**Product**
A compact robotic lawn mower for small gardens, guided by a boundary wire and by satellite.

**Who and why**
- Owners who buy online and set the mower up alone.
- It ships by parcel, so transit damage and early returns eat the margin.

**Targets**
- 20,000 a year; factory cost no more than 230 euro.
- Cut 180 mm wide; height set by the owner, at least from 25 to 50 mm.
- Cutter speed 3,000 rpm.
- 18 V system; 2.5 hours a charge at 32 W average.
- Slopes up to 20 degrees.
- At most 520 x 410 x 250 mm and 9.5 kg, so that one person can carry it.

**Safety**
- EN 50636-2-107 for robotic mowers.
- Blades stand still within 2 seconds of a stop or lift.
- The stop control takes a 200 N push.
- Nobody can start it by accident in the parcel or while changing blades.

**Environment**
- Outdoors all season, 0 to 40 °C, IP55, hosed down by owners.
- Survives an 800 mm drop in its carton.

**Must fit**
- Our present charging station: two pins 94 mm apart, 109 mm above the lawn, on a tongue 120 mm wide and 16 mm high centred on the pins. It gives 21 V, 2 A.
- Our present boundary wire.

**Service**
- Owners change blades, wheels and battery with a screwdriver and hex keys, so that a fault costs us a spare part and not a returned mower.

**Maker**
- An outdoor power tool firm with its own assembly, toolroom and plastics shop. Regular suppliers cover castings, sheet metal, machining, forging, rubber, foam, springs, wire forms, electronics, motors and battery packs.

## Design

**What the lawn asks**

At 8.3 kg the mower weighs 81 N. On 20 degrees gravity pulls back 81 × sin 20° = 28 N. Grass adds perhaps 15 % of the load on the wheels, 11 N. On wheels of 90 mm radius that is 39 × 0.09 / 2 = 1.8 N m each. The energy is fixed too: 32 W for 2.5 hours is 80 Wh. Fingers, toes and water must stay away from a disc whose tips run at 314 rad/s × 0.09 m = 28 m/s.

**Where the cutter goes**

I put two driven wheels at the rear, two castors under the nose and the cutter between them, 140 mm ahead of the axle. The blade tips then lie at least 87 mm inside the flanks.

A cutter behind the axle loses on balance. Its 0.46 kg motor alone, 280 mm further back, would move the centre of mass back by 0.46 × 280 / 8.3 = 16 mm. That takes about 5 N off the castors, which are lightly loaded on a slope anyway.

One castor in the middle would save parts. Its swing of 46 mm and the 95 mm blade shield need 141 mm between stem and spindle, against 133 mm here, and its tower would stand behind the charging slot. Two castors leave the middle free.

**Keeping the nose down**

I estimate the centre of mass at 85 mm ahead of the axle and 111 mm high, still to be weighed. On 20 degrees the castors then carry 81 × (85 cos 20° − 111 sin 20°) / 257 = 13 N. A steel bar of 40 x 140 x 20 mm, 0.87 kg, supplies 5 N of that. The load matters because each castor stem drops 8 mm when the nose is lifted, and a magnet in its top then leaves a Hall switch. A nose that floats would stop the mower for nothing.

**Driving the wheels**

Each wheel has a brushless planetary gear motor of 2 N m rated and 4 N m peak, which covers the 1.8 N m. At 40 rpm it travels 0.38 m/s.

A separate wheel shaft with its own bearings and coupling would fit if two board posts moved, as 82 mm lies between the motors. The cost aim rules it out: the wheel sits straight on the motor's 12 mm shaft. A 6001 bearing in a moulded housing carries the overhang of 25 mm. If the mower lands on one wheel at ten times its weight, the shaft sees 32 × 814 × 25 / (π × 12³) = 120 MPa.

The bearing slides on by hand and is bonded with retaining compound, so no press loads the gearbox. The price is that changing a gear motor needs a puller.

**Blades that give way**

A rigid bar would pass every stone's blow into the spindle. Three small blades on shoulder screws swing back instead. Each weighs 2.6 g and pulls 0.0026 × 0.072 × 314² = 18 N, which an M4 screw in a brass insert holds easily at 18 / 8.8 mm² = 2 MPa; a stone's blow is to be tested.

A 50 W motor with 0.15 N m turns the disc directly. Disc, blades and rotor have about 0.00036 kg m² of inertia, so braking at rated torque takes 0.00036 × 314 / 0.15 = 0.8 s.

Under the rear floor a comb of twenty tines leaves gaps of 9 to 10 mm and ends 20 mm above the lawn.

**Setting the height by hand**

The motor stands in a cup that slides 35 mm on two 6 mm rods. A screw with a 5 mm lead would take seven turns; one steep enough for a single turn would not hold itself. I use a stepped cam under a knob: eight level lands from 20 to 55 mm, 40 degrees apart. Lifting at the top takes about 0.3 N m, from 20 N at 20 mm radius on a 25 degree slope. A motorised setting would be convenient, but the cost aim keeps it manual.

The cup must also sink. At the lowest setting the cutter's weight (about 8 N) and two springs (2.7 N) push it down against a wiper seal that I estimate drags 4 N. That margin is thin when the seal is dirty, and needs a test.

**Keeping water out**

A tub and a closed deck hold the main, radio and wire sensor boards. Their joint has a 3.5 mm silicone sponge cord in a 2.25 mm groove, squeezed 36 %. A solid cord would bow the deck between its screws.

The stop bar and the two keys don't pierce the deck. Magnets in their stems work Hall switches through the floors of blind wells. The stop bar's wells are oval, so that either end goes down alone and trips its own switch. Two springs give it about 10 N when pressed.

Shaft seals close the wheels and spindle, an O-ring the knob. A membrane vent evens out the pressure.

**Power, and a mower that is dead in its carton**

Five 21700 cells of 5 Ah give 18 V and 90 Wh. Cells of 4.4 Ah may cost a little less, but hold 79 Wh, 1 Wh too little. The cells lie in the tail behind a door with two screws. A red key breaks the battery's lead, and lugs let it come out only when it is turned off. It travels beside the mower in the carton. The station feeds only the battery's charge blade, so a docked mower without its key is dead too. The controller reads the pack's thermistor and charges only between 0 and 45 °C.

**Materials and moulds**

At 20,000 a year the housings are injection moulded with 3.5 mm walls and about 1 degree of draft. A vacuum-formed hood would have a cheaper tool, but needs separate brackets for its screws and hinge.

- Tub, guards, drive wheels and cup are glass-filled polypropylene, stiff and cheap.
- Visible covers are ASA, which stands sunlight unpainted.
- The deck is PC-ABS, shaded by the hood.
- Bearing housings and blade disc are glass-filled nylon.
- The tyre is TPE, moulded over its wheel.
- Castor stems are bent from 8 mm stainless rod.

**Boards and cables**

The main board lies flat in the tub. The radio board hangs under the deck's top, where the covers over its antenna are plastic. The wire sensor board sits at the front of the tub, above the castors' magnets. Leads from nose and tail plug into three sealed M12 sockets in the deck's walls. The cutter's cable hangs in a loop for its 35 mm of travel.

**Building and repairing it**

1. Castors and drive units go into the tub as finished cartridges.
2. Cup seal, its ring, rods, counterweight, cam and cutter follow; shield and hub go on from below.
3. Boards and cord go in. The deck is held up while its leads are plugged, then screwed down.
4. Knob, nose, tail, side panels, keys and hood close the top.
5. Guards, wheels, blade disc, battery, door and red key come last.

Blades come off with one hex screw each and wheels with one screw under a snapped cap. The battery slides out on a strap. One screw frees a castor.

**Check against the brief**

- Size: met, about 461 x 370 x 224 mm over wheels, stop bar and tail, within 520 x 410 x 250 mm.
- Mass: met, 8.3 kg of at most 9.5 kg.
- Cut and height: met, 180 mm and 20 to 55 mm, for the 180 mm and 25 to 50 mm asked.
- Cutter speed: met at the motor's rated 18 V; thick wet grass to be tested. A nearly empty pack gives about 5 × 3 = 15 V, and whether the winding still reaches 3,000 rpm there has to be worked out.
- 18 V: met. Run time: not shown yet. A full, new and warm pack gives 18 × 5 / 32 = 2.8 hours. A diode in the charging line keeps the pack a little short of full, and cold and age take more. There are 90 - 80 = 10 Wh to spare for all that, to be tested; if they run out, cells of the same size but more than 5 Ah must go in.
- Slope: torque met. The drive wheels need a grip of about 0.5 on the turf, so wet grass is to be tested.
- Blade stop: 0.8 s by calculation, to be tested; missed for a slow lift by the tail. Such a lift leaves the castors loaded, so there the gyroscope must notice it. It can take a slow lift for a slope and leave the blades turning, so before release the drive wheels must also trip a lift switch when their load comes off; how their rigid mounts can give and stay watertight has to be worked out.
- Stop bar at 200 N: met for the stem, which sees 200 / 30 mm² = 7 MPa where ASA bears about 40. The deck's panel under it and the wells' 1.8 mm floors have to be worked out and tested.
- EN 50636-2-107, IP55 and 0 to 40 °C: to be tested.
- Accidental start: met by the removable key.
- Carton drop: to be tested. At 50 g the counterweight pulls 107 N on each of its four screws. The padding, not drawn yet, must carry the mower by its body, as 50 g on one wheel would put 5 × 120 = 600 MPa on the shaft.
- Station: met. The contacts' crests are 94 mm apart at 109 mm, in a slot 25 mm high and at least 130 mm wide for the tongue of 16 x 120 mm.
- Boundary wire and satellite: reception of both to be tested.
- Owner service: met for blades, wheels and battery. The screws of blades and wheels need fresh thread lock each time, and an owner without any could lose a blade at full speed. So new screws with a locking patch are packed with every spare set of blades and every spare wheel, and the manual says that the old ones must not go back in.
- Volume: moulds and bought motors suit 20,000.
- Cost: not costed. Wheels on the motors' own shafts, the hand-set height and moulded housings serve it. The 5 Ah cells and the drive wheels' lift switches add to it, and must be in the sum that is held against the 230 euro before release.

The model doesn't have the drive wheels' lift switches yet.

design.py (build123d, millimetres) builds the pieces and their assembly, and ends with product, the parts list, where each made piece names the folder of its shop programs. Its other words: bodies: what moves as one, the first standing still; joins: how the copies of a body hold; joints: a tree, each at 0 in the pose drawn; after: joints that move first; holds_by: the pair that keeps a setting, or hand, or load; lifted: off the floor for this move; stops: copies that meet at the end of a range; followers: pushed along until they touch; rolls: how it runs on the floor; springs: their two ends; cables: drawn only; order: each copy with the way it comes from, and how far; show: about six seconds of the product at work; comes_out: pulls right out; along: threaded on before the wire is fixed; bends: pressed aside as the other moves; yearly: how many are made in a year; spec: the ratings, loads, sizes and flows of such a product; drives: what moves each axis. Part 1 of 4:

FILE: design.py
"""Robotic lawn mower with boundary wire and satellite guidance, 180 mm cut.

x runs from the rear axle toward the tail, y to the mower's right, z up from the lawn.
Housings are drawn where they stand; turning parts are drawn about their own z axis.
"""
import math
from functools import cache

from build123d import *


WALL = 3.5  # of the housings
SEAM = 0.4  # gap between two covers
DRAFT, SHUT_OFF = 1, 4  # degrees: of the mouldings' faces, and where one half of a mould shuts on the other
CORNER_R, ROOT_R = WALL / 2, 0.9  # inside corners: where two walls meet, and at the roots of ribs, bosses and thin walls
CREASE_R, BROW_R = 2.5, 4  # blends: of the creases in flanks and tail, and from the hood down into the nose

# Flanks. x, y of the seam to the hood, z of the ridge
RIDGE = [(-350, 138, 135), (-338, 138.5, 148), (-320, 139.5, 161), (-290, 142.5, 180), (-266, 145.5, 193.5), (-254, 147, 197), (-230, 149, 201),
         (-200, 150.5, 205), (-150, 151.5, 209), (-100, 151.5, 211.5), (-50, 150.5, 212.5), (0, 149, 212.5), (50, 149, 210.5)]
# x, z of the shoulder at the full half width, its rise per mm inward, how far the ridge overhangs the cove
SHOULDER = [(-350, 104, 0.62, 0), (-338, 116, 0.62, 0), (-320, 129, 0.6, 0), (-290, 142, 0.6, 0.5), (-260, 151, 0.58, 2), (-200, 165, 0.55, 4), (-150, 173, 0.5, 5),
            (-100, 179, 0.42, 5), (-50, 183.5, 0.33, 5), (0, 186, 0.24, 5), (30, 186.5, 0.16, 5), (75, 186.5, 0.11, 5), (140, 185, 0.09, 5)]
HALF_WIDTH = 184
BAND = 9  # the white band along the ridge
BAND_SLOPE = 0.06
COVE_RUN = 9  # from the cove's wall to where it meets the shoulder
CORNER_Y = 119  # centre of the hood's rear corners, over the axle
FLANK_PLAN = [(-350, 167), (-200, 181.5), (-60, 184), (130, 184)]
FLANK_TUCK = [(30, 2.5), (115, 0), (230, 2)]  # z, how far the flank lies inside its plan
FACETS = [((-344, 140, 143), (-342.5, 149, 143), (-335, 140, 72)),  # band down the fin's front
          ((-342.5, 148, 143), (-321, 170, 137), (-303, 175, 48)),  # front corner
          ((96, 127, 191.5), (109, 127, 172), (73, 184, 186.5)),  # rear corner, upper
          ((109, 127, 172), (102.5, 127, 132), (83, 184, 167))]  # rear corner, lower
SILL_Z = 48
ARCH_R = 94.5
FLANK_FOOT = [(-365, 96), (-303, SILL_Z), (-137, SILL_Z), (-76, 146)]  # lower edge, from the nose to the wheel arch
FLANK_TAIL = [(55, 165), (83, 165), (116, 110)]  # and on from the arch
SCOOP = [(-235, 12), (-40, 12), (-40, 155), (-151, 138)]  # the sunk field ahead of the wheel
SCOOP_DEPTH, SCOOP_BEVEL = 7, 7
RETURN_Y = 163  # inner edge of the flange along the wheel opening

# Hood. x, z at the middle, y and z of the fin's foot
HOOD = [(-350, 104, 116, 98), (-334, 131, 116, 120), (-320, 145, 116, 135), (-290, 164, 119, 156), (-262, 178, 123, 171), (-230, 191, 129, 185),
        (-200, 200, 135, 195), (-150, 210, 139, 206), (-100, 215, 140, 211), (-50, 217, 139, 212.7), (0, 217, 138, 212.9), (50, 214.5, 138, 210.8)]
HOOD_FRONT = (-333.5, -322, 116.5, -344)  # x at the middle, x and y of the fin's foot, x of the fin's tip
HOOD_SCREWS = [(-210, 138, 178), (-70, 138, 197)]  # x, y, z of the flank's brackets under it
HOOD_TIES, TIE_Z = [(-47.5, 65)], 205.5  # screws under the hatch, and the top of their posts on the deck
HOOD_RESTS = (24, -24, 70, -70, 118, -118)  # y of the tail's ribs that carry its rear edge
GUTTER = (2.6, 1.4)  # width and depth, in the ledge under the hatch's seam
HATCH_FRONT, HATCH_REAR, HATCH_Y, HATCH_R, HATCH_T = -204, -34, 79, 24, 2.6
GRIP_R, GRIP_H = 22, 7.3  # the finger scoop on the hatch is part of a ball
HINGE_X, HINGE_Z, HINGE_Y, HINGE_PIN, HINGE_PIN_L = -180.7, 198, 77, 3, 20
HINGE_CHEEKS, HINGE_SHELF = (66.5, 72.6), (74.6, 3.2)  # y of the hatch's cheeks; inner end and thickness of the hood's shelf under each pin
HATCH_OPEN = 100
MAGNET_SEAT = 5.1  # for the glued magnets of 5 x 3
CATCH = (-48, 50, 206)  # where the hatch's magnets meet the deck's, on both sides

# Nose. z, x at the middle, x and y of the fin's foot, x of the fin's tip
NOSE = [(30, -325, -314, 130, -329.7), (160, -336, -324, 113, -346.2)]
FIN_Y = 138
NOSE_FOOT = [(FIN_Y, 72), (127, 56)]  # y, z of its lower edge
SLOT = [(-70, 95, 4), (70, 95, 4), (65, 120, 4), (-65, 120, 4)]  # charging slot, y and z
SLOT_X, BEZEL = -320, (2.8, 1.5)  # its floor; width and height of the rim round it
CONTACT_Y, CONTACT_Z, CONTACT_WINDOW = 46, 109, (26, 15)
CONTACT_SEAT, CONTACT_SCREW_Y = -308.5, 22
CONTACT_T, CONTACT_W, CONTACT_BEND_R = 0.5, 11, 2
CONTACT_RUNS, CONTACT_BENDS, CONTACT_HEEL = (13, 19, 4.7, 8), (35, -70, 35), 6  # its four straights, three bends, end to screw hole
COMB = [(-118, 30), (118, 30), (82, 74, 14), (-82, 74, 14)]  # the notch that holds the comb, y and z
COMB_RIBS, COMB_PITCH, COMB_BACK, COMB_T = 8, 21, -314, 2.4
COMB_RIB = [(-311.5, 75), (-327, 75), (-326, 58), (-318, 38)]  # x and z of the middle ribs' front
COMB_HEEL = (-303, -311)  # x of the ribs' rear ends: of the inner ones, and of the two beside the castors

# Tail
TAIL_Y, TAIL_FRONT, TAIL_DRAFT = 127, 32, 0.6
TAIL_BOW, TAIL_CROWN = 8, 3.5
TAIL = [(96, 191.5), (109, 172), (90.5, 58)]  # x, z at its sides: edge of the deck, crease, foot
NOTCH = [(70, 58), (61, 100)]  # y, z of the hand hold under it
TAIL_LINE = (57, 0.8, 0.5)  # y, width and depth of the line down its rear face, right of the door
GATE_POCKET = (20, 0.9)  # its width and the skin left over it, in the tail's lip opposite the hood's gate
BAY_Y, BAY_Z, BAY_X = 48.5, (104, 146.4), 34.5  # battery bay at its front wall
# Five 21700 cells of 21.2 x 70.3 lie along y, three under two: 63.6 x 39.6 in a case of 1 mm. The last 22 mm on the right hold board and socket
BATTERY = (66.2, 96, 41.6)
BATTERY_PLUG, PLUG_BLADES, PLUG_BLADE = (37, 116), (4, 5.5), (0.8, 6, 7.5)  # y, z in the bay's front wall; number, pitch and size of its blades
BATTERY_PAD, BATTERY_PAD_AT = (24, 10, 8), (28, 140)  # foam on the battery's rear face before the door squeezes it, and its y and z
STRAP = (40, 34, 20, 0.5)  # glued length, free length, width and thickness of the battery's pull strap
DOOR_Y, DOOR_TOP = 52.5, 150.4
DOOR_BACK, DOOR_LEAN, DOOR_GASKET = 101.7, 9.2, 2  # x of its flat back at the bay's floor, its lean, foam before it is squeezed
DOOR_SCREW = (95, 53.5)
DOOR_TAB = (25, 3.6, 1.6)  # half width, height and thickness of the tab that hooks behind the tail's skin
ISOLATOR = (85, 94, 90)  # floor of the red key's recess
SPINDLE_TOP, KEY_MAGNET = 8.5, (4, 3, -0.75)  # end of the isolator's spindle; diameter, height and offset of the magnet that keeps the key on it
ISOLATOR_RECESS, ISOLATOR_TURN, ISOLATOR_WEB = 36, 90, 2.5
BAYONET_ANGLES, BAYONET_LUG = (45, 225), (6, 17.7, 3)  # of the key's two lugs when it is off; their width, outer radius and top
BAYONET_LIP = (17, 3.5, 5.5)  # inner radius, underside and top of the lips that they turn under, so that the key comes out only when off
KEYPAD_AT, KEYPAD_TILT = (75.5, 0, 195.3), 3.1  # underside of the overlay
KEYPAD_X, KEYPAD_Y, OVERLAY_T = 23.5, 59, 0.5  # half sizes
PAD_KEYS = [(-12.5, 25, 10, 13), (-12.5, 43, 10, 15), (0.5, 25, 10, 13), (13.5, 25, 10, 13), (7, 43, 23, 15)]  # x, y, length, width; right half
DISPLAY, DISPLAY_LEDGE = (4.8, 24.6, 26), 1.3  # x, length, width; the glass reaches so far under the overlay
LAMPS = [(-14, -3.5), (-14, 3.5)]
TRAY_DEPTH, TRAY_WALL, PAD_BOARD_Z = 23, 1.8, -5
MAT_FEET = [(-6, 25), (7, 25), (-12.5, 34), (13.5, 34), (-5, 48)]  # between the keys, so that one key moves alone
PAD_BOARD, PAD_BOARD_SCREWS = (-18.3, 18.3, -53.5, 53.5), [(-13.5, 12.5), (-13.5, -12.5)]

# Keys on the hood: corners x, y, radius
STOP_BAR = [(-13, -43, 5), (25, -48, 5), (25, 48, 5), (-13, 43, 5)]
SIDE_KEY = [(-11, 50.5, 4), (24, 52.5, 4), (22, 92, 6), (-5, 88, 6)]
KEY_TOP, KEY_SEAT, KEY_WALL, KEY_TRAVEL = 224.4, 208, 2, 4
STEM_X, STOP_STEM_Y, KEY_STEM_Y, STEM_D, STEM_TIP, STEM_GUIDE = 7, 34, 70, 8, 181.3, 216
KEY_POST_XS, KEY_POST_D = (-22, -17), 7.6  # the deck's posts ahead of the stop bar and of the two keys; their screws take the springs' force
STOP_ROCK = 2  # the stop bar's stems swing so far sideways in their wells, so that one end can go down alone
KEY_SPRING = dict(wire=1, outer=16.5, active_coils=8, free_length=50)

# Drive wheels
AXLE_Z = 90
TYRE_R, TYRE_BASE_R, TYRE_SPAN = 90, 83, (-4.5, -50)  # z runs outward from the wheel's face
CLEATS, TREAD_RIBS = 20, 3  # in each of the two rows; fine ribs between two cleats
RIM_R, FACE_R, DISH_R = 77.5, 82, 48
WHEEL_Y = 185
CAP_R, CAP_SEAT, CAP_LEG_R, HUB_FLOOR = 41, -5.5, 36, -11
CAP_CLOCK = 70  # how the cap's three arms stand
WHEEL_RIBS = 10
SHAFT_D, SHAFT_FLAT, SHAFT_GRIP = 12, 4.5, 22  # flat measured from the axis
SHAFT_PLAY = 0.025  # the gear motor's shaft is 12 f7: its bearing slides on by hand, so that no press loads the gearbox

# Drive units
PAD_Y, DRIVE_GASKET = 126, 1  # face of the chassis' motor pads; rubber before it is squeezed
DRIVE_COLLAR = (7.4, 0.8)  # round each screw; they set the gasket's squeeze to a fifth
DRIVE_Y = PAD_Y + DRIVE_COLLAR[1]
GEARBOX_D, GEARBOX_L, DRIVE_MOTOR_L, GEARBOX_PCD = 42, 46, 40, 36
DRIVE_SCREW, DRIVE_FLANGE = 20, 26  # half pitch of the four screws, half width of the flange
BEARING = (12, 28, 8)  # 6001
HOUSING_POSTS, PILOT_L = 12.5, 2
CRUSH_RIB = 0.15
SEAL_OD, SEAL_W = 22, 7  # DIN 3760 seals 12 x 22 x 7 and 8 x 22 x 7

# Side guards: corners x, y, radius
GUARD = [(-304, 154, 4), (-214, 160, 5), (-214, 96, 8), (-188, 96, 8), (-170, 104, 8), (-135, 104, 8), (-119, 96, 8), (-98, 96, 8), (-98, 184, 22),
         (-152, 185, 20), (-198, 171, 8), (-213, 175, 8), (-304, 167, 8)]
GUARD_Z = (29, 46)
GUARD_POSTS = [(-200, 106), (-108, 106)]

# Rear guard: a comb that keeps fingers and toes from the blades and lets the grass through
REAR_GUARD, REAR_GUARD_T = (-27.5, 19, 117), 3  # x of its plate's front and rear, half width
TINES, TINE_PITCH, TINE_T = 20, 12, 2.6
TINE = [(-25.5, 60), (-25, 34), (-18, 20), (-6, 20), (14, 60)]  # x and z; it slides over a bump either way
TINE_WEB = (-11, 42)  # x and lower edge of the wall that ties the tines
REAR_GUARD_SCREWS = [(-20.5, 84), (-20.5, -84), (12, 0)]
SPRUE = (-12, 0)  # its stub under the chassis lies in a recess of the guard

# Chassis and deck
TUB = [(-298, 116, 16), (42, 116, 10), (42, 72, 6), (26, 62, 9)]  # right half of its plan at the rim
RIM_Z, RIM_T, RIM_OUT = 135, 5, 5
FLOOR_NOSE, FLOOR_MID, FLOOR_REAR = 96, 84, 61.5  # undersides of its three floors
FLOOR_STEPS = (-246, -240, -33, -28)
RIB_T, RIB_Y = 2.2, 72  # of the floor's ribs; y of the two that run along it
CORD_D, CORD_GROOVE = 3.5, 2.25  # sponge cord, soft enough for the deck to stay flat between its screws; depth of its groove
RIM_SCREW_Y, RIM_SCREW_XS, RIM_FRONT, RIM_REAR, RIM_END_Y = 125, (-250, -170, -105, -46), -307, 51, 92
NOSE_SEAT = 112
TAIL_LOW, TAIL_HIGH, FLANK_HIGH, BRACKET_Z = (31, 92), (12, 102), (-18, 102), 197  # screws of tail and flanks
DECK_Z, DOME, FORE_DECK = 186, (-174, 22, 108), (-286, 150)  # top; front (the open hatch leans on it), rear, half width; front and top of the low part
WEIGHT, WEIGHT_AT = (40, 140, 20), (-212, 99)  # flat bar that keeps the castors down on a slope of 25 degrees; x and underside
WEIGHT_SCREWS = [(WEIGHT_AT[0] + x, 50) for x in (-10, 10)]
CABLE_D, LEAD_D, CABLE_CLIP_Y, CLIP_Z = 4, 2, -88, 91
POWER_CABLE_T, DRIVE_CABLE_D, CUTTER_CABLE_D = 3.2, 5.5, 6.5
BULKHEADS = {"battery": (DOME[1], 82, 160), "keypad": (DOME[1], -82, 160), "charger": (DOME[0], 89, 166)}  # sockets in the deck's rear and front wall
BULKHEAD_D, SOCKET_HIGH, SOCKET_DEEP, PLUG_L = 16, 9, 10, 38  # M12 connectors to IEC 61076-2, with an M16 x 1.5 panel thread
DECK_DRAFT = 2
VENT, VENT_HOLE, GROMMET_HOLE = (-215, 0, FORE_DECK[1]), 8, 10
RAIN_CHUTE, RAIN_PIN_D = (-166, -77.7), 3  # under the end of the hatch's gutter
RAIN_PINS = [(RAIN_CHUTE[0], RAIN_CHUTE[1] + y) for y in (4, -4)]
NOSE_BUFFERS = [(67, SLOT_X + WALL + 0.2), (58, SLOT_X + WALL + 3)]  # y and x of the ribs behind the nose, and behind the foot of a contact
BOARD_T = 1.6
MAIN_BOARD, MAIN_BOARD_Z, MAIN_SCREWS = (-50, 18, -74, 74), 118, [(-44, 66), (9, 28)]
NOSE_BOARD, NOSE_BOARD_Z, NOSE_SCREWS = (-284, -252, -107, 107), 131, [(-276, 68), (-258, 26)]
RADIO_BOARD, RADIO_BOARD_Z, RADIO_SCREWS = (-36, 17, -80, 80), 172, [(-30, 74), (10, 49)]
SOCKETS = {"battery": (5, 60), "charger": (-18, 67), "left drive": (-44, -38), "cutter": (-44, 0), "right drive": (-44, 38), "keypad": (9, -56),
           "wire sensor": (-18, -68), "radio": (12, 0), "at the nose": (-257, -55), "at the radio": (-31, 45), "rain": (-31, 0), "at the keypad": (8, 0)}

CASTOR_X, CASTOR_Y, CASTOR_TRAIL, CASTOR_DROP = -273, 104, 16, 8
CASTOR_R, CASTOR_HALF, CASTOR_HUB = 30, 17, 10
AXLE_BUSH = (10, 8, 15, 1)  # flanged plain bush to ISO 3547: outside, length, flange and its thickness
ROD_D, ROD_BEND_R, CASTOR_LEG, CASTOR_KNEE, CASTOR_TOP = 8, 12, 28, (68, 72), 123
TOWER_TOP, BUSH_OD, BUSH_SPAN, BUSH_SCREW = 130, 14, (-7, 14.5), 22  # the bush is measured from the floor's underside
CROSS_PIN, CROSS_PIN_L, WASHER_T = 2.5, 12, 1.6

# Cutter. Its heights are measured from the blades' underside
SPINDLE_X = -140
CUT_HEIGHT, CUT_RANGE, CUT_R = 40, (20, 55), 90
BLADES, BLADE_L, BLADE_W, BLADE_T, BLADE_HEEL, BLADE_HOLE, BLADE_EDGE = 3, 35, 18, 0.6, 8, 5.3, 20
BLADE_PIVOT = math.sqrt(CUT_R ** 2 - (BLADE_W / 2) ** 2) - (BLADE_L - BLADE_HEEL)
DISC_R, DISC_Z, HUB_Z, BLADE_PLAY = 75, 1, 9, 1.1
HUB_FLANGE, HUB_BOSS, HUB_PILOT, HUB_PCD = (38, 6.5), (18, 13.5), (12, 2.5), 28  # diameter and height
SET_SCREW_Z, HUB_WEB = 9.7, 3  # the shaft ends on the web, and a screw through it holds the hub up
INSERT = (5.6, 8)  # hole and length of an M4 heat-set insert of 6.3 over its knurl
SPINDLE_D, SPINDLE_FLAT = 8, 3.5
SHIELD_R, SHIELD_Z, SHIELD_SCREWS = 95, 23, [(0, 18.5), (0, -18.5)]
CUP_R, CUP_Z, CUP_TOP = 29, 26, 112
MOTOR_D, MOTOR_Z, MOTOR_L, MOTOR_PCD, LIMITER_D = 42, 36, 62, 34, 6
GUIDES = [(32, -34), (32, 34)]  # from the spindle; nearly in line with the lifting finger, so that the sleeves don't cock
GUIDE_D, GUIDE_FOOT, GUIDE_L, SLEEVE_L, GUIDE_PLAY = 6, 87, 100, 36, 0.2
GUIDE_SPRING = dict(wire=0.5, outer=8.4, active_coils=16, free_length=70)
WELL_R, WELL_TOP = 31.5, 90
SEAL_FLANGE, SEAL_SQUEEZE, LIP_BITE = 2, 0.6, 0.8  # of the cup's seal; the cup can stand 0.45 off centre there
LIP_T, LIP_L = 0.8, 4  # its lip is thin and long, so that the cutter sinks through it onto the cam
SEAL_BEAD, SEAL_CREST_R = 0.9, 0.4  # the bead on its flange: height, and radius of its crest
RING_BORE, RING_TOP, RING_T, RING_SCREW_R = 29.9, 95.3, 2.4, 41.5  # the ring that clamps it

# Height setting
CAM_X, CAM_Z, RAMP_R, RAMP_LEAD = -78, 116, 20, 45
RAMP_LAND, RAMP_RUN_OUT = 10, 8  # degrees: the level land of each height; more of it at both ends
FOLLOWER_Z, FOLLOWER_R = 107, 2
JOURNAL_D, CAM_END, NECK_TOP = 12, (10, 3.5, 202), 193  # the end's diameter, flat and top
CAM_SEAL_SEAT = (15.3, 2.6)  # bore and depth, for an O-ring 12 x 2 that is squeezed by 0.35
LEAD_IN, CAM_LEAD, NECK_LEAD = 18, 2.4, 1.6  # lead-ins for it to ISO 3601-2: degrees, length on the cam's journal and in the deck's neck
CAM_TIP = JOURNAL_D - 2 * CAM_LEAD * math.tan(math.radians(LEAD_IN))
KNOB_R, KNOB_TOP, KNOB_POINTER, DETENT_R, HEIGHT_STEP = 28, 208, 160, 19, 5
POINTER_W = 6
KNOB_RANGE = [(CUT_HEIGHT - h) * 360 / RAMP_LEAD for h in reversed(CUT_RANGE)]
KNOB_STEP = HEIGHT_STEP * 360 / RAMP_LEAD

# Thread-forming screws: boss, pilot hole, clearance hole
BOSS = {4.2: (8.5, 3.3, 4.8), 2.9: (6.4, 2.3, 3.3), 2.2: (4.8, 1.75, 2.6)}


# ---------------------------------------------------------------- drawing aids

def tan(degrees):
    return math.tan(math.radians(degrees))


def polar(r, degrees):
    return r * math.cos(math.radians(degrees)), r * math.sin(math.radians(degrees))


def along(rows, x):
    """The rows' other columns at x, on smooth curves that never overshoot them."""
    steps = [b[0] - a[0] for a, b in zip(rows, rows[1:])]
    rates = [[(v - u) / h for u, v in zip(a, b)] for a, b, h in zip(rows, rows[1:], steps)]
    slopes = [rates[0], *([2 * p * q / (p + q) if p * q > 0 else 0 for p, q in zip(a, b)] for a, b in zip(rates, rates[1:])), rates[-1]]
    k = max([0] + [i for i in range(len(steps)) if rows[i][0] <= x])
    t, h = (x - rows[k][0]) / steps[k], steps[k]
    return [(1 + 2 * t) * (1 - t) ** 2 * a + t * (1 - t) ** 2 * h * p + t * t * (3 - 2 * t) * b + t * t * (t - 1) * h * q
            for a, b, p, q in zip(rows[k], rows[k + 1], slopes[k], slopes[k + 1])][1:]


def outline(corners, inset=0.0, z=0.0):
    """A closed wire through corners (x, y) or (x, y, radius), moved inward by inset."""
    spots = [Vector(c[0], c[1], z) for c in corners]
    hand = math.copysign(1, sum(a.cross(b).Z for a, b in zip(spots, spots[1:] + spots[:1])))
    bends = []
    for k, corner in enumerate(corners):
        u, v = (spots[k] - spots[k - 1]).normalized(), (spots[(k + 1) % len(spots)] - spots[k]).normalized()
        tip = spots[k] + Vector(0, 0, hand).cross(u + v) * (inset / (1 + u.dot(v)))
        if len(corner) < 3:
            bends.append((tip, None, tip))
            continue
        r = max(corner[2] - inset * hand * math.copysign(1, u.cross(v).Z), 0.3)
        half = math.acos(u.dot(v)) / 2
        bends.append((tip - u * r * math.tan(half), tip + (v - u).normalized() * r * (1 / math.cos(half) - 1), tip + v * r * math.tan(half)))
    edges = []
    for (start, middle, end), following in zip(bends, bends[1:] + bends[:1]):
        edges += [Edge.make_three_point_arc(start, middle, end)] if middle is not None else []
        edges.append(Edge.make_line(end, following[0]))
    return Wire(edges)


def prism(corners, z0, z1, inset=0.0, draft=DRAFT, at=Plane.XY):
    """The outline drawn from z0 to z1; it narrows on the way by the draft."""
    return stack(corners, [(z0, inset), (z1, inset + abs(z1 - z0) * tan(draft))], at)


def stack(corners, levels, at=Plane.XY):
    """The outline drawn through levels (z, inset), with straight flanks between them."""
    return Solid.make_loft([at * outline(corners, inset, z) for z, inset in levels], ruled=True)


def box(x0, x1, y0, y1, r=0):
    return [(x, y, r) if r else (x, y) for x, y in ((x0, y0), (x1, y0), (x1, y1), (x0, y1))]


def mirrored(half):
    """A whole outline from the corners of its half at y > 0."""
    return half + [(c[0], -c[1], *c[2:]) for c in reversed(half)]


def post(x, y, z0, z1, d, draft=0.5, at=Plane.XY):
    """A boss, pin or hole from its root at z0 to its tip at z1, where it is d across."""
    root = Plane(at.from_local_coords((x, y, z0)), x_dir=at.x_dir, z_dir=at.z_dir * math.copysign(1, z1 - z0))
    if not draft:
        return Solid.make_cylinder(d / 2, abs(z1 - z0), root)
    return Solid.make_cone(d / 2 + abs(z1 - z0) * tan(draft), d / 2, abs(z1 - z0), root)


def turned(profile):
    """A profile of corners (r, z) or (r, z, radius) turned about z."""
    return Solid.revolve(Face(Plane.XZ * outline(profile)), 360, Axis.Z)


def rooted(x, y, floor, top, d):
    """A boss with a rounded root, for where it stands close to a wall."""
    foot, r = floor - 0.05, d / 2
    return turned([(0, foot - 1), (r + 2, foot - 1), (r + 2, foot), (r + (top - foot) * tan(0.5), foot, ROOT_R), (r, top), (0, top)]).translate((x, y, 0))


def floored(pocket, r, side=0):
    """A pocket along x with the corners of its floor rounded; the floor is its first face along x, or its last with side = -1."""
    return pocket.fillet(r, pocket.faces().sort_by(Axis.X)[side].edges())


def creases(solid):
    """The edges where two faces meet at an angle."""
    def angle(edge):
        a, b = (face.normal_at(edge @ 0.5) for face in solid.faces() if any(edge.is_same(side) for side in face.edges()))
        return a.get_angle(b)
    return solid.edges().filter_by(lambda edge: angle(edge) > 20)


def corners_of(solid, hollow=True, least=30):
    """The edges where two faces meet in a sharp inside corner, or in a sharp outside one."""
    sides = {}
    for face in solid.faces():
        for edge in face.edges():
            sides.setdefault(edge, []).append((face.normal_at(edge @ 0.5), edge % 0.5))
    pairs = {edge: pair for edge, pair in sides.items() if len(pair) == 2}
    return ShapeList(edge for edge, ((a, way), (b, _)) in pairs.items() if a.get_angle(b) > least and (a.cross(b).dot(way) < 0) == hollow)


def both(spots):
    """Places (x, y, ...) on the right, each followed by its twin on the left."""
    return [(x, side * y, *rest) for x, y, *rest in spots for side in (1, -1)]


def ring(r, count, start=0.0):
    return [polar(r, start + 360 * k / count) for k in range(count)]


def slab(x0, x1, y0, y1, z0, z1):
    return Solid.make_box(x1 - x0, y1 - y0, z1 - z0, Plane((x0, y0, z0)))


def bracket(screw, toward, length, width=22, rise=12, flip=False):
    """A channel with its screw hole, from the seat of the screw toward a wall. Its webs stand up, or hang down with flip."""
    up = -1 if flip else 1
    sections = []
    for run, web in ((-6.5, 1), (7, 3), (length, rise)):
        grow = run * tan(0.52)
        a, b = width / 2 + grow, width / 2 - 2.2 - grow
        corners = [(-a, -grow), (a, -grow), (a, WALL + web), (b, WALL + web), (b, WALL + grow), (-b, WALL + grow), (-b, WALL + web), (-a, WALL + web)]
        across = Vector(0, 0, 1).cross(Vector(toward))
        sections.append(Wire.make_polygon([Vector(screw) + Vector(toward) * run + across * u + Vector(0, 0, up * v) for u, v in corners]))
    channel = Solid.make_loft(sections, ruled=True)
    return channel.fillet(ROOT_R + 0.1, corners_of(channel)).cut(post(*screw[:2], screw[2] - 5, screw[2] + 5, BOSS[4.2][2], 0))


ACROSS = Plane((0, 0, 0), x_dir=(1, 0, 0), z_dir=(0, -1, 0))  # draws x, z; its depth runs along -y
AHEAD = Plane((0, 0, 0), x_dir=(0, 1, 0), z_dir=(1, 0, 0))  # draws y, z; its depth runs along x


# ---------------------------------------------------------------- the skin; w is the depth under the outer face

def shoulder_z(x, y, w=0.0):
    z, rise, _ = along(SHOULDER, x)
    lengthwise = along(SHOULDER, x + 1)[0] - z
    return z + (HALF_WIDTH - y) * rise - w * math.hypot(1, rise, lengthwise)


def ridge_z(x, w=0.0):
    z = along(RIDGE, x)[1]
    return z - w * math.hypot(1, along(RIDGE, x + 1)[1] - z)


def cove_edges(spot, seam, top, overhang, floor, w, inner):
    """Band, lip and cove in one upright plane. spot(r, z) gives its points, floor(r) the face that the cove runs into."""
    lip = seam + BAND
    cove = lip - overhang - w
    edge = lip if not w else cove + 0.6
    crest, foot = top - (edge - seam) * BAND_SLOPE, cove + COVE_RUN + w / 2
    under = crest - (1.1 if w else 2.2)
    high = under - floor(foot)
    brink = spot(edge - 1.5, crest + 1.5 * BAND_SLOPE) if w else spot(edge, crest)  # under the band the corner is round
    return [Edge.make_line(spot(inner, top + (seam - inner) * BAND_SLOPE), brink),
            Edge.make_bezier(brink, spot(edge + 0.15, crest), spot(edge + 0.1, under)) if w else Edge.make_line(brink, spot(edge + 0.1, under)),
            Edge.make_bezier(spot(edge + 0.1, under), spot(cove - 0.4 * (edge - cove), under - 0.25 * high),
                             spot(cove - 1.5, under - 0.83 * high), spot(foot, floor(foot)))], foot


def flank_section(x, turn, w):
    """Across the flank at x, or turned about the hood's rear corner."""
    sin, cos = polar(1, turn)[::-1]
    spot = lambda r, z: Vector(x + r * sin, CORNER_Y + r * cos, z)
    floor = lambda r: shoulder_z(x + r * sin, CORNER_Y + r * cos, w)
    seam = along(RIDGE, x)[0] - CORNER_Y
    inner, outer, low = 12 - w, 122 + w, 20 - 3 * w
    edges, foot = cove_edges(spot, seam, ridge_z(x + seam * sin, w), along(SHOULDER, x)[2], floor, w, inner)
    runs = [foot + (outer - foot) * k / 4 for k in range(5)]
    edges.append(Edge.make_spline([spot(r, floor(r)) for r in runs], parameters=list(range(5))))
    corners = [spot(outer, floor(outer)), spot(outer, low), spot(inner, low), edges[0].start_point()]
    return Wire(edges + [Edge.make_line(a, b) for a, b in zip(corners, corners[1:])])


def flank_side(w):
    """All that lies inside the flank's upright face."""
    plans = []
    for z, tuck in FLANK_TUCK:
        side = [Vector(x, along(FLANK_PLAN, x)[0] - tuck - w, z) for x in range(-360, 141, 50)]
        corners = [side[-1], Vector(140, 90, z), Vector(-360, 90, z), side[0]]
        plans.append(Wire([Edge.make_spline(side, parameters=list(range(len(side)))), *(Edge.make_line(a, b) for a, b in zip(corners, corners[1:]))]))
    return Solid.make_loft(plans)


def facet_plane(corners, w):
    a, b, c = map(Vector, corners)
    out = (b - a).cross(c - a).normalized()
    out *= math.copysign(1, out.X * a.X)
    return Plane(a - out * w, z_dir=out)


@cache
def flank_body(w):
    """The right flank as a solid: ridge, cove, shoulder, side, corner facets and the sunk field."""
    with BuildPart() as body:
        add(Solid.make_loft([flank_section(-348 * (1 - k / 29), 0, w) for k in range(30)]))
        add(Solid.make_loft([flank_section(0, turn, w) for turn in range(0, 91, 10)]))
        add(flank_side(w), mode=Mode.INTERSECT)
        for corners in FACETS:
            split(bisect_by=facet_plane(corners, w), keep=Keep.BOTTOM)
        if not w:
            fillet([edge for edge in creases(body.part) if edge.bounding_box().max.Y > FLANK_PLAN[0][1] and edge.center().Z > SILL_Z], CREASE_R)
        floor = HALF_WIDTH - SCOOP_DEPTH - w
        scoop = stack(SCOOP, [(-floor, SCOOP_BEVEL - 0.4 * w), (-floor - 2 * SCOOP_DEPTH, -SCOOP_BEVEL - 0.4 * w)], ACROSS)
        add(scoop if w else scoop.fillet(CREASE_R, scoop.edges().filter_by_position(Axis.Y, floor - 1, floor + SCOOP_DEPTH + 1)), mode=Mode.SUBTRACT)
        if w == WALL:
            fillet([edge for edge in corners_of(body.part, False, 20) if edge.bounding_box().max.Y > FLANK_PLAN[0][1] - 1 and edge.center().Z > SILL_Z], CORNER_R)
    return body.part


def seam_edges(grow, z):
    """The seam between hood and right flank seen from above, from the nose round the rear corner."""
    side = [Vector(x, along(RIDGE, x)[0] + grow, z) for x in range(-350, 1, 25)]
    r = side[-1].Y - CORNER_Y
    end = math.degrees(math.asin((TAIL_Y + SEAM / 2 + grow - CORNER_Y) / r))
    arc = [side[-1], *(Vector(0, CORNER_Y, z) + Vector(*polar(r, a)) for a in (50, end))]
    return [Edge.make_spline(side, parameters=list(range(len(side)))), Edge.make_three_point_arc(*arc)]


def inboard(grow):
    """All that lies inboard of the right flank's seam."""
    edges = seam_edges(grow, -60)
    start, end = edges[0].start_point(), edges[1].end_point()
    corners = [end, Vector(220, end.Y, -60), Vector(220, 0, -60), Vector(-450, 0, -60), Vector(-450, start.Y, -60), start]
    return Solid.extrude(Face(Wire(edges + [Edge.make_line(a, b) for a, b in zip(corners, corners[1:])])), (0, 0, 360))


def hood_plan(grow, z=90):
    """The hood seen from above, drawn upward."""
    right = seam_edges(grow, z)
    left = [edge.mirror(Plane.XZ) for edge in right]
    start, end = right[0].start_point(), right[1].end_point()
    twin = lambda p: Vector(p.X, -p.Y, p.Z)
    rim = Wire([*right, Edge.make_three_point_arc(end, (end.X + TAIL_BOW, 0, z), twin(end)), *left, Edge.make_line(twin(start), start)])
    return Solid.extrude(Face(rim), (0, 0, 150))


def hood_z(x, y=0.0):
    """Height of the hood's crown."""
    middle, foot_y, foot_z = along(HOOD, x)
    return middle - (middle - foot_z) * (y / foot_y) ** 2


def hood_section(x, w):
    middle, foot_y, foot_z = along(HOOD, x)
    seam, top = along(RIDGE, x)
    lengthwise = along(HOOD, x + 1)[0] - middle
    rise = (top - foot_z) / (seam - foot_y)
    drop, fin_drop = w * math.hypot(1, lengthwise), w * math.hypot(1, rise, 0.8 * lengthwise)
    fin = lambda y: foot_z + (y - foot_y) * rise - fin_drop
    crown_y, fin_y, wide, low = foot_y - 5, foot_y + 5, seam + 4 + w, 60 - 3 * w
    crown_z = hood_z(x, crown_y) - drop
    edges = [Edge.make_bezier((x, -crown_y, crown_z), (x, 0, 2 * (middle - drop) - crown_z), (x, crown_y, crown_z)), Edge.make_line((x, -wide, low), (x, wide, low))]
    for s in (1, -1):
        edges += [Edge.make_bezier((x, s * crown_y, crown_z), (x, s * foot_y, foot_z - (drop + fin_drop) / 2), (x, s * fin_y, fin(fin_y))),
                  Edge.make_line((x, s * fin_y, fin(fin_y)), (x, s * wide, fin(wide))), Edge.make_line((x, s * wide, fin(wide)), (x, s * wide, low))]
    return Wire(edges)


@cache
def hood_body(w):
    """All that lies under the hood: its crown between the two fins."""
    return Solid.make_loft([hood_section(x, w) for x in range(-348, 49, 12)])


@cache
def nose_body(w):
    """All that lies behind the nose: its bowed face between the two fins."""
    plans = []
    for z, middle, foot_x, foot_y, tip in NOSE:
        lean = (tip - foot_x) / (FIN_Y - foot_y)
        foot, shift = (foot_x + w, foot_y + 0.4 * w), w * math.hypot(1, lean)
        half = [foot, (tip + 5 * lean + shift, FIN_Y + 5), (tip + 5 * lean + shift, 175 + w), (100 + w, 175 + w)]
        corners = [Vector(*c, z) for c in mirrored(half)]
        plans.append(Wire([*(Edge.make_line(a, b) for a, b in zip(corners, corners[1:])), Edge.make_three_point_arc(corners[-1], (middle + w, 0, z), corners[0])]))
    return Solid.make_loft(plans, ruled=True)


def tail_bow(y):
    return 1 - (y / TAIL_Y) ** 2


def tail_section(y, w):
    spot = lambda x, z: Vector(x + TAIL_BOW * tail_bow(y), y, z + TAIL_CROWN * tail_bow(y))
    seam, front = RIDGE[-1][1] - CORNER_Y - 0.4, -10 - w
    deck = lambda x: TAIL[0][1] + (TAIL[0][0] - x) * 0.055 - w
    edges, foot = cove_edges(spot, seam, ridge_z(seam, w), SHOULDER[-1][3], deck, w, front)
    (x0, z0), (x1, z1), (x2, z2) = TAIL
    low = 30 - 3 * w
    corners = [spot(foot, deck(foot)), spot(x0 - 0.55 * w, deck(x0 - 0.55 * w)), spot(x1 - 1.05 * w, z1 - 0.2 * w),
               spot(x2 + (low - z2) * (x1 - x2) / (z1 - z2) - w, low), spot(front, low), edges[0].start_point()]
    return Wire(edges + [Edge.make_line(a, b) for a, b in zip(corners, corners[1:])])


@cache
def tail_loft(w):
    """Lip, cove, keypad deck, bevel and rear face, bowed across the tail."""
    body = Solid.make_loft([tail_section(y, w) for y in range(-140, 141, 70)])
    return body.fillet(CREASE_R, body.edges().filter_by(lambda edge: abs(edge.center().Y) < 1).sort_by(Axis.X)[-2:])


@cache
def tail_body(w):
    """The tail as a solid, between its side walls and over the hand hold."""
    (y0, z0), (y1, z1) = NOTCH
    half = [(y1, z1, 3), (y0, z0, 3 + w), (TAIL_Y, z0, 4 + 0.75 * w), (TAIL_Y, 240)]
    seen = [(-y, *rest) for y, *rest in half[::-1]] + half
    with BuildPart() as body:
        add(tail_loft(w))
        add(prism(seen, TAIL_FRONT - 50, 130, w - 50 * tan(TAIL_DRAFT), TAIL_DRAFT, AHEAD), mode=Mode.INTERSECT)
    return body.part


def flank_outline():
    """The flank seen from the side, drawn across: sill, wheel arch and the edge under the tail."""
    spot = lambda c: Vector(c[0], 100, c[1])
    foot, tail = [spot(c) for c in FLANK_FOOT], [spot(c) for c in FLANK_TAIL]
    corners = [*tail, spot((150, 110)), spot((150, 250)), spot((-365, 250)), *foot]
    edges = [Edge.make_line(a, b) for a, b in zip(corners, corners[1:])]
    return Solid.extrude(Face(Wire([*edges, Edge.make_three_point_arc(foot[-1], spot((0, AXLE_Z + ARCH_R)), tail[0])])), (0, 100, 0))


@cache
def tub_body(w):
    """The chassis tub as a solid, with its three floors."""
    a, b, c, d = FLOOR_STEPS
    floors = [(-320, FLOOR_NOSE), (a, FLOOR_NOSE, 6), (b, FLOOR_MID, 6), (c, FLOOR_MID, 4), (d, FLOOR_REAR, 6), (60, FLOOR_REAR), (60, 200), (-320, 200)]
    with BuildPart() as body:
        add(prism(mirrored(TUB), RIM_Z + w, FLOOR_REAR - 5, w - w * tan(DRAFT)))
        add(prism(floors, -150, 150, w, 0, ACROSS), mode=Mode.INTERSECT)
        fillet(corners_of(body.part, hollow=False).filter_by_position(Axis.Z, 0, RIM_Z - RIM_T), WALL - w / 2)
    return body.part


@cache
def deck_body(w):
    """The two raised parts of the deck as a solid: low over the nose, high over cutter and boards."""
    front, rear, half = DOME
    with BuildPart() as body:
        for corners, top in ((box(front, rear, -half, half, 9), DECK_Z), (box(FORE_DECK[0], front + 30, 3 - half, half - 3, 14), FORE_DECK[1])):
            tier = prism(corners, top - w, RIM_Z + 1 - 2 * w, w - w * tan(DECK_DRAFT), -DECK_DRAFT)
            add(tier.fillet(4.5 - w, tier.edges().group_by(Axis.Z)[-1]))
    return body.part


# ---------------------------------------------------------------- covers

HATCH = box(HATCH_FRONT, HATCH_REAR, -HATCH_Y, HATCH_Y, HATCH_R)
LEFT_KEY = [(x, -y, r) for x, y, r in SIDE_KEY]
KEYPAD = Plane(KEYPAD_AT, x_dir=(1, 0, -tan(KEYPAD_TILT)), z_dir=(tan(KEYPAD_TILT), 0, 1))
KEYPAD_EDGE = box(-KEYPAD_X, KEYPAD_X, -KEYPAD_Y, KEYPAD_Y, 4)
DOOR_PLANE = Plane((DOOR_BACK, 0, BAY_Z[0]), x_dir=(0, 1, 0), z_dir=(1, 0, -tan(DOOR_LEAN)))
ISOLATOR_PLANE = Plane(ISOLATOR, x_dir=(0, 1, 0), z_dir=(1, 0, 0))
DOOR_SEAT = NOTCH[1][1] + (DOOR_SCREW[0] - TAIL_FRONT) * tan(TAIL_DRAFT)  # roof of the hand hold at the door's screws
FLANK_SCREWS = [(x, RIM_SCREW_Y, RIM_Z + WALL) for x in RIM_SCREW_XS[:2]] + [(*FLANK_HIGH, BRACKET_Z)]


@cache
def make_right_side_panel():
    (x0, z0), (x1, z1) = FLANK_FOOT[-2:]
    arch = [(x, AXLE_Z + z) for x, z in (polar(ARCH_R + 0.9, a) for a in (131, 118))]
    edge = [(x0, z0 + 0.3), (x1 - 0.4, z1), *arch]
    lip = edge + [(x - dx, z + dz) for (x, z), (dx, dz) in zip(edge, ((3.5, 0), (2.4, 1.8), (2, 2.3), (1.4, 2.7)))][::-1]
    with BuildPart() as fittings:
        for x, y, z in FLANK_SCREWS:
            add(bracket((x, y, z), (0, 1, 0), (HALF_WIDTH if z < DECK_Z else 162) - y, rise=10 if z < DECK_Z else 5))
        for x, y, z in HOOD_SCREWS:
            add(bracket((x, y, z), (0, 1, 0), 170 - y, rise=5, flip=True))
        add(prism(lip, -HALF_WIDTH - 1, -RETURN_Y, 0, 0.6, ACROSS))
        add(slab(-360, 130, 142, 200, 25, 230).cut(flank_body(WALL / 2)), mode=Mode.SUBTRACT)
    with BuildPart() as panel:
        add(flank_body(0))
        add(flank_body(WALL), mode=Mode.SUBTRACT)
        add(inboard(SEAM / 2), mode=Mode.SUBTRACT)
        add(flank_outline(), mode=Mode.INTERSECT)
        fillet(corners_of(panel.part).sort_by(SortBy.LENGTH)[-1], CORNER_R)  # behind the fin's front
        add(fittings.part)
        roots = corners_of(panel.part).filter_by(lambda edge: edge.length > 15 and edge.center().X > x0 and edge.center().Z < AXLE_Z + ARCH_R - 10)
        ahead = [edge for edge in roots if edge.center().Z > z1 and math.hypot(edge.center().X, edge.center().Z - AXLE_Z) > ARCH_R + 2]
        fillet([roots.sort_by(Axis.X)[0], *ahead], ROOT_R)  # the root of the flange along the wheel opening
        roots = corners_of(panel.part).filter_by(lambda edge: any(abs(edge.center().X - x) < 13 and abs(edge.center().Z - z) < 15 for x, _, z in FLANK_SCREWS + HOOD_SCREWS))
        fillet(roots.filter_by(lambda edge: not 2.5 < edge.length < 4), ROOT_R)  # and those of the brackets, up to the tips of their webs
    return panel.part


def make_left_side_panel():
    with BuildPart() as panel:
        add(make_right_side_panel())
        mirror(about=Plane.XZ, mode=Mode.REPLACE)
    return panel.part


def hood_outline():
    middle, foot_x, foot_y, tip = HOOD_FRONT
    half = [(foot_x, foot_y), (2 * tip - foot_x, 2 * FIN_Y - foot_y), (-380, 170)]
    corners = [Vector(*c, 80) for c in mirrored(half)]
    ahead = Wire([*(Edge.make_line(a, b) for a, b in zip(corners, corners[1:])), Edge.make_three_point_arc(corners[-1], (middle, 0, 80), corners[0])])
    return hood_plan(-SEAM / 2).cut(Solid.extrude(Face(ahead), (0, 0, 170)))


def hinge_bores(d, start, end):
    return [post(HINGE_X, HINGE_Z, s * start, s * end, d, 0, ACROSS) for s in (1, -1)]


LEDGE_FRONT = HINGE_X + 14

HATCH_OPENING = mirrored([(HATCH_FRONT - 0.3, HATCH_Y + 0.3, HATCH_R - 1.8), (LEDGE_FRONT, HATCH_Y + 0.3), (LEDGE_FRONT + 5, HATCH_Y - 5), (HATCH_REAR - 5, HATCH_Y - 5, HATCH_R - 5)])
SHELF_Z = HINGE_Z - HINGE_PIN / 2 - 0.05


def gutter():
    """Gathers the rain that comes through the hatch's seam, and pours it off at its two front ends."""
    wide, deep = GUTTER
    return prism(HATCH, 180, 230, 0, 0).cut(prism(HATCH, 179, 231, wide, 0), slab(-250, LEDGE_FRONT - 1, -90, 90, 170, 240), hood_body(HATCH_T + deep))


def tie_pockets():
    return [post(x, y, 230, TIE_Z + WALL, 8.8, 1) for x, y in both(HOOD_TIES)]


def hinge_shelf(side):
    """Carries a hinge pin from below. It stands in the opening, beside the fork that holds the pin from above, so that neither is an undercut."""
    inner, thick = HINGE_SHELF
    plan = [(HINGE_X - 1.2, inner), (HINGE_X + 6, inner), (HINGE_X + 6, HATCH_Y + 3), (HINGE_X + 2, HATCH_Y + 3), (HINGE_X + 2, HATCH_Y + 0.3), (HINGE_X - 1.2, HATCH_Y + 0.3)]
    shelf = prism([(x, side * y) for x, y in plan], SHELF_Z, SHELF_Z - thick)
    return shelf.split(Plane((HINGE_X - 1.2, 0, SHELF_Z - 0.4), z_dir=(1, 0, tan(30))), Keep.TOP)  # clear of the open hatch


def make_hood():
    boss, pilot, clear = BOSS[4.2]
    keys, fork = (STOP_BAR, SIDE_KEY, LEFT_KEY), box(HINGE_X - 8, HINGE_X + 6.5, HATCH_Y - 0.5, HINGE_Y + 6.5, 0.5)
    throat = [(HINGE_X + s * (HINGE_PIN / 2 + 0.05 + flare), HINGE_Z - drop) for s, flare, drop in ((-1, 0, 0), (-1, 0.1, 6), (1, 0.1, 6), (1, 0, 0))]
    with BuildPart() as room:
        add(hood_body(WALL))
        ledge = prism(box(LEDGE_FRONT - 3, HATCH_REAR + 3, -HATCH_Y - 3, HATCH_Y + 3, 5), 230, 190, draft=0.5)
        add(ledge.cut(hood_body(HATCH_T + 3.2)), mode=Mode.SUBTRACT)
        add([prism(key, 230, KEY_SEAT + 1, -3.2) for key in keys], mode=Mode.SUBTRACT)
        add([post(x, y, 230, z, boss) for x, y, z in both(HOOD_SCREWS)], mode=Mode.SUBTRACT)
        add([prism([(x, s * y, r) for x, y, r in fork], HINGE_Z + 10, SHELF_Z - HINGE_SHELF[1]) for s in (1, -1)], mode=Mode.SUBTRACT)
    with BuildPart() as hood:
        add(hood_outline())
        add(hood_body(0), mode=Mode.INTERSECT)
        front = hood.edges().filter_by_position(Axis.X, HOOD_FRONT[3], HOOD_FRONT[1]).filter_by_position(Axis.Y, -HOOD_FRONT[2], HOOD_FRONT[2])
        fillet(front.filter_by(lambda edge: edge.bounding_box().min.Z > HOOD[0][1]), BROW_R)
        add(room.part, mode=Mode.SUBTRACT)
        add(prism(HATCH_OPENING, 180, 230, 0, 0), mode=Mode.SUBTRACT)
        add([post(x, y, 215, TIE_Z, 12.6, 1) for x, y in both(HOOD_TIES)])
        add(prism(HATCH, 180, 230, 0, 0).cut(hood_body(HATCH_T)), mode=Mode.SUBTRACT)
        add(gutter(), mode=Mode.SUBTRACT)
        add([*tie_pockets(), *(post(x, y, TIE_Z - 1, TIE_Z + 5, clear, 0) for x, y in both(HOOD_TIES))], mode=Mode.SUBTRACT)
        add([prism(key, KEY_SEAT, 230, -SEAM) for key in keys], mode=Mode.SUBTRACT)
        add([post(x, y, z - 1, z + 11, pilot - 0.1) for x, y, z in both(HOOD_SCREWS)], mode=Mode.SUBTRACT)
        add([*hinge_bores(HINGE_PIN + 0.1, HINGE_Y, HINGE_Y + 8.3), *(prism(throat, s * HINGE_Y, s * (HINGE_Y + 8.3), 0, 0, ACROSS) for s in (1, -1))], mode=Mode.SUBTRACT)
        add([hinge_shelf(s) for s in (1, -1)])
    return hood.part


def grip_ball(w):
    return Solid.make_sphere(GRIP_R - w, Plane((HATCH_REAR - 1, 0, hood_z(HATCH_REAR) + GRIP_H - GRIP_R), x_dir=(0, 0, -1), z_dir=(0, 1, 0)))


def make_hatch():
    knuckle = [(HINGE_X - 4.5, HINGE_Z + 12), (HINGE_X - 3.4, HINGE_Z - 3.6, 3), (HINGE_X + 3.4, HINGE_Z - 3.6, 3), (HINGE_X + 9, HINGE_Z + 12)]
    with BuildPart() as room:
        add([hood_body(HATCH_T), grip_ball(HATCH_T)])
        cheeks = [prism(box(HINGE_X - 12, HINGE_X + 12, s * y - 1.7, s * y + 1.7), HINGE_Z + 12, HINGE_Z - 5, draft=0.5) for s in (1, -1) for y in HINGE_CHEEKS]
        add([solid for cheek in cheeks for solid in cheek.intersect(prism(knuckle, -90, 90, 0, 0, ACROSS)).solids()], mode=Mode.SUBTRACT)
        add([post(x, y, 225, z + 0.2, 8.5) for x, y, z in both([CATCH])], mode=Mode.SUBTRACT)
    with BuildPart() as hatch:
        add([hood_body(0), grip_ball(0)])
        add(prism(HATCH, 180, 235, SEAM + 0.1, 0), mode=Mode.INTERSECT)
        add(room.part, mode=Mode.SUBTRACT)
        add(hinge_bores(HINGE_PIN - 0.03, HINGE_Y - 13, HINGE_Y + 1), mode=Mode.SUBTRACT)
        for x, y, z in both([CATCH]):
            add([post(x, y, z, z + 3.2, MAGNET_SEAT, 0), post(x, y, z + 3, z + 7.5, 4)], mode=Mode.SUBTRACT)
    return hatch.part


def nose_pockets(w):
    """The charging slot and the notch of the comb, w larger all round."""
    return [prism(SLOT, SLOT_X + w, -345, -w, -3, AHEAD), prism(COMB, COMB_BACK + w, -345, -w, -1, AHEAD)]


def make_nose():
    seen = [(y, z) for y, z in NOSE_FOOT[::-1] + [(FIN_Y, 158), (-FIN_Y, 158)] + [(-y, z) for y, z in NOSE_FOOT]]
    long, high = CONTACT_WINDOW
    boss, pilot, _ = BOSS[2.9]
    with BuildPart() as room:
        add(nose_body(WALL))
        add([floored(prism(SLOT, -345, SLOT_X + WALL, -WALL - 25 * tan(3), 3, AHEAD), CORNER_R, -1), floored(nose_pockets(WALL)[1], WALL, -1)], mode=Mode.SUBTRACT)
        fillet([edge for edge in corners_of(room.part, hollow=False) if abs(edge.center().Y) < COMB[1][0] and COMB[0][1] + 5 < edge.center().Z < SLOT[2][1] + 10], CORNER_R)
        add([bracket((RIM_FRONT, s * RIM_END_Y, NOSE_SEAT), (-1, 0, 0), 26, flip=True) for s in (1, -1)], mode=Mode.SUBTRACT)
        add([post(s * CONTACT_SCREW_Y, CONTACT_Z, SLOT_X, CONTACT_SEAT, boss, at=AHEAD) for s in (1, -1)], mode=Mode.SUBTRACT)
    with BuildPart() as nose:
        add(prism(seen, -350, -290, 0, 0, AHEAD))
        add(nose_body(0), mode=Mode.INTERSECT)
        fillet(corners_of(nose.part), CREASE_R)
        add(prism(SLOT, SLOT_X, -345, -BEZEL[0] - 0.8, 1, AHEAD).intersect(nose_body(-BEZEL[1])))
        add(hood_body(WALL + 0.2), mode=Mode.INTERSECT)
        add(room.part, mode=Mode.SUBTRACT)
        add([floored(pocket, 1.2, -1) for pocket in nose_pockets(0)], mode=Mode.SUBTRACT)
        for s in (1, -1):
            window = box(s * CONTACT_Y - long / 2, s * CONTACT_Y + long / 2, CONTACT_Z - high / 2, CONTACT_Z + high / 2, high / 2 - 0.5)
            add(prism(window, SLOT_X - 1, SLOT_X + 5, at=AHEAD), mode=Mode.SUBTRACT)
            add(post(s * CONTACT_SCREW_Y, CONTACT_Z, CONTACT_SEAT + 1, SLOT_X + 1.8, pilot - 0.1, at=AHEAD), mode=Mode.SUBTRACT)
        for k in range(COMB_RIBS):
            y = (k - (COMB_RIBS - 1) / 2) * COMB_PITCH
            bow, heel, root = 4 * (y / 75) ** 2, COMB_HEEL[k in (0, COMB_RIBS - 1)], COMB_BACK + WALL / 2
            profile = [(x + bow * (x < COMB_BACK), z) for x, z in COMB_RIB] + [(heel, COMB_RIB[-1][1]), (heel - 0.5, NOSE_FOOT[1][1])]
            blade = stack(box(y - COMB_T / 2, y + COMB_T / 2, 30, 80), [(root + run, abs(run) * tan(0.7) - 0.2) for run in (-18, 0, 12)], AHEAD)
            add(blade.intersect(prism(profile, -y - 3, -y + 3, 0, 0, ACROSS)))
        fillet([edge for edge in corners_of(nose.part) if edge.center().Z > COMB_RIB[0][1]], ROOT_R)  # the roots of rim, bosses and brackets
        fillet([edge for edge in corners_of(nose.part) if abs(edge.center().Y) < (COMB_RIBS - 2) * COMB_PITCH / 2], COMB_T / 4)  # of the comb's inner ribs
        fillet(corners_of(nose.part), 0.5)  # and of the outer two, where the notch leaves less room
    return nose.part


def bay(w):
    """The battery bay, w larger all round; its outer wall stands on the roof of the hand hold."""
    low = BAY_Z[0] - min(w, 2.5)
    corners = [(y, z, 1.5 + w * (z > low)) for y, z in box(-BAY_Y - w, BAY_Y + w, low, BAY_Z[1] + w)]
    return prism(corners, BAY_X - min(w, BAY_X - TAIL_FRONT), 125, 0, -TAIL_DRAFT, AHEAD)


def door_recess(w):
    """The step that door and gasket lie in, w larger all round."""
    pocket = prism(box(-DOOR_Y - SEAM - w, DOOR_Y + SEAM + w, 85 if not w else BAY_Z[0] - 2, DOOR_TOP + SEAM + w, 2 + w), 90, 125, 0, -TAIL_DRAFT, AHEAD)
    return pocket.split(DOOR_PLANE.offset(-0.7 * DOOR_GASKET - w), Keep.TOP)


def isolator_recess(w):
    return post(*ISOLATOR[1:], 125, ISOLATOR[0] - w, ISOLATOR_RECESS + 2 * w, 1, AHEAD)


def over_lugs(profile, grow, draft):
    """The two stretches of a ring that the key's lugs run along once it has left its off position."""
    half, under = BAYONET_LUG[0] / 2, BAYONET_LIP[1]
    quarter = stack(box(-half, 25, half + 1, 25), [(under + run, run * tan(draft) - grow) for run in (-10, 5)])
    stretch = turned(profile).intersect(quarter).solid()
    return [ISOLATOR_PLANE * stretch.rotate(Axis.Z, angle) for angle in BAYONET_ANGLES]


def bayonet_lips():
    (r, under, top), wall = BAYONET_LIP, (ISOLATOR_RECESS + WALL) / 2
    return over_lugs([(r, under), (wall, under), (wall, top), (r + 0.6, top), (r + 0.05, top - 1)], 0, DRAFT)


def bayonet_windows():
    """Through the recess' floor, for the core that forms the lips' undersides."""
    (r, under, _), outer, spare = BAYONET_LIP, ISOLATOR_RECESS / 2 + 0.5, 0.3
    deep = under + WALL + 1
    return over_lugs([(r - spare, under), (outer, under), (outer + deep * tan(DRAFT), under - deep), (r - spare - deep * tan(SHUT_OFF), under - deep)], spare, SHUT_OFF)


def keypad_window(top=10):
    return [prism(KEYPAD_EDGE, -1.5, top, -0.1, -4, KEYPAD), prism(KEYPAD_EDGE, -5, top, 2.7, -4, KEYPAD)]


def plug_window(grow=0.1):
    """The seat of the battery's plug in the bay's front wall."""
    y, z = BATTERY_PLUG
    return prism(box(y - 4.5, y + 4.5, z - 11, z + 11, 1), TAIL_FRONT - 1, BAY_X + 2 * grow - 0.1, -grow, 1, AHEAD)


def tab_slot():
    """The room for the door's tab, above the gasket and behind the skin."""
    half, high, thick = DOOR_TAB
    slot = prism(box(-half - 0.7, half + 0.7, DOOR_TOP, DOOR_TOP + high + 1.2), 102, 114, 0, 3, AHEAD)
    return slot.split(DOOR_PLANE.offset(thick + 0.05), Keep.BOTTOM)


def tail_pins():
    """The holes that come up into the tail from below."""
    return ([post(x, y, 40, FLOOR_REAR + 1, BOSS[4.2][2], 0) for x, y in both([TAIL_LOW])]
            + [post(x, y, 40, DOOR_SEAT + 8.5, BOSS[2.9][1], 0) for x, y in both([DOOR_SCREW])])


def under_tub():
    """What the chassis takes out of the tail. Beside the hand hold its floor slopes, so that the mould's halves shut at an angle there."""
    rear, half = TUB[1][0] + 1, TUB[2][1] + 6
    ramp = prism([(0, FLOOR_REAR + 1), (0, FLOOR_REAR - rear * tan(SHUT_OFF)), (rear, FLOOR_REAR), (rear, FLOOR_REAR + 1)], -half, half, 0, 0, ACROSS)
    return prism(mirrored(TUB), FLOOR_REAR - 5, RIM_Z - 10, -1, 0).cut(slab(-320, 60, -130, 130, FLOOR_REAR - 6, FLOOR_REAR).cut(ramp))


def before_tail():
    """All that lies ahead of the tail's side walls and under their step, which slopes for the mould's halves to shut on."""
    return prism([(-30, 20), (TAIL_FRONT, 20), (TAIL_FRONT, DECK_Z), (-30, DECK_Z + (TAIL_FRONT + 30) * tan(SHUT_OFF))], -160, 160, 0, 0, ACROSS)


def gate_pocket():
    """A relief under the tail's lip, which leaves the scar of the hood's gate free."""
    (wide, skin), floor = GATE_POCKET, RIDGE[-1][1] - CORNER_Y + TAIL_BOW
    top = hood_z(floor) - skin
    return prism(box(-wide / 2, wide / 2, top - 6, top, 0.8), floor - 3, floor, 0, 1, AHEAD)


def make_tail():
    behind_cove = Plane.YZ.offset(TAIL_FRONT + 12)
    with BuildPart() as room:
        add(tail_body(WALL))
        split(bisect_by=behind_cove, keep=Keep.TOP)
        fillet(corners_of(room.part, hollow=False).filter_by_position(Axis.X, behind_cove.origin.X + 1, 130), CORNER_R)
        add(isolator_recess(WALL), mode=Mode.SUBTRACT)
        fillet(corners_of(room.part, hollow=False).filter_by_position(Axis.X, behind_cove.origin.X + 1, 130), CORNER_R)
        add(tail_body(WALL).split(behind_cove, Keep.BOTTOM))
        add([bay(WALL), door_recess(2.5)], mode=Mode.SUBTRACT)
        fillet(corners_of(room.part, hollow=False).filter_by_position(Axis.X, behind_cove.origin.X + 1, 130), ROOT_R)
        add(prism(box(-KEYPAD_X - 3, 50, -KEYPAD_Y - 3, KEYPAD_Y + 3), -4.2, 4, draft=-10, at=KEYPAD), mode=Mode.SUBTRACT)
        for x, y in both([DOOR_SCREW]):
            add(prism(box(y - 3, y + 3, DOOR_SEAT + 1, DOOR_SEAT + 10.5), x - 3.3, 115, 0, -1, AHEAD), mode=Mode.SUBTRACT)
    with BuildPart() as ahead:  # what the chassis and the hood take up
        add(before_tail())
        add([prism(box(x - 8, 50, y - 11, y + 11, 6), 30, 70, 0, 0) for x, y in both([TAIL_LOW])], mode=Mode.SUBTRACT)
        add(under_tub())
        add([hood_plan(SEAM / 2, DECK_Z - 1), gate_pocket()])
        add(slab(-30, 15, -140, 140, DECK_Z - 2, 240))
    with BuildPart() as tail:
        add(tail_body(0))
        add(room.part, mode=Mode.SUBTRACT)
        add(ahead.part, mode=Mode.SUBTRACT)
        add([floored(bay(0), 0.8), floored(door_recess(0), 0.6), floored(isolator_recess(0), 1.2), *keypad_window()], mode=Mode.SUBTRACT)
        add([plug_window(), tab_slot()], mode=Mode.SUBTRACT)
        y, wide, deep = TAIL_LINE
        add(slab(95, 125, y - wide / 2, y + wide / 2, NOTCH[1][1] + 1.5, TAIL[1][1] + 1).cut(tail_loft(deep)), mode=Mode.SUBTRACT)
        for y in HOOD_RESTS:
            edge = RIDGE[-1][1] - CORNER_Y + TAIL_BOW * tail_bow(y)
            top = hood_z(edge - 3, y) - WALL - 0.1
            add(prism(box(y - 1.1, y + 1.1, top - 7, top), edge + 2, edge - 5.5, at=AHEAD))
        edge = -ISOLATOR_WEB / 2  # three quarters of a ring stop the isolator's key
        add(ISOLATOR_PLANE * turned([(11.4, -1), (14.2, -1), (14.1, 4), (11.5, 4)]).cut(prism(box(edge, 20, edge, 20), -2, 5, 0.05, -0.5)))
        add(ISOLATOR_PLANE * switch_bush(0.1, -5, 1), mode=Mode.SUBTRACT)
        add(bayonet_lips())
        add(bayonet_windows(), mode=Mode.SUBTRACT)
        add(tail_pins(), mode=Mode.SUBTRACT)
        for x, y in both([TAIL_HIGH]):
            add(bracket((x, y, BRACKET_Z), (1, 0, 0), 32, 18, 5).intersect(tail_loft(1)))
        fillet(corners_of(tail.part).filter_by_position(Axis.Z, BRACKET_Z - 1, BRACKET_Z).filter_by(lambda edge: 17 < edge.length < 20), 1.2)  # under the brackets
    return tail.part
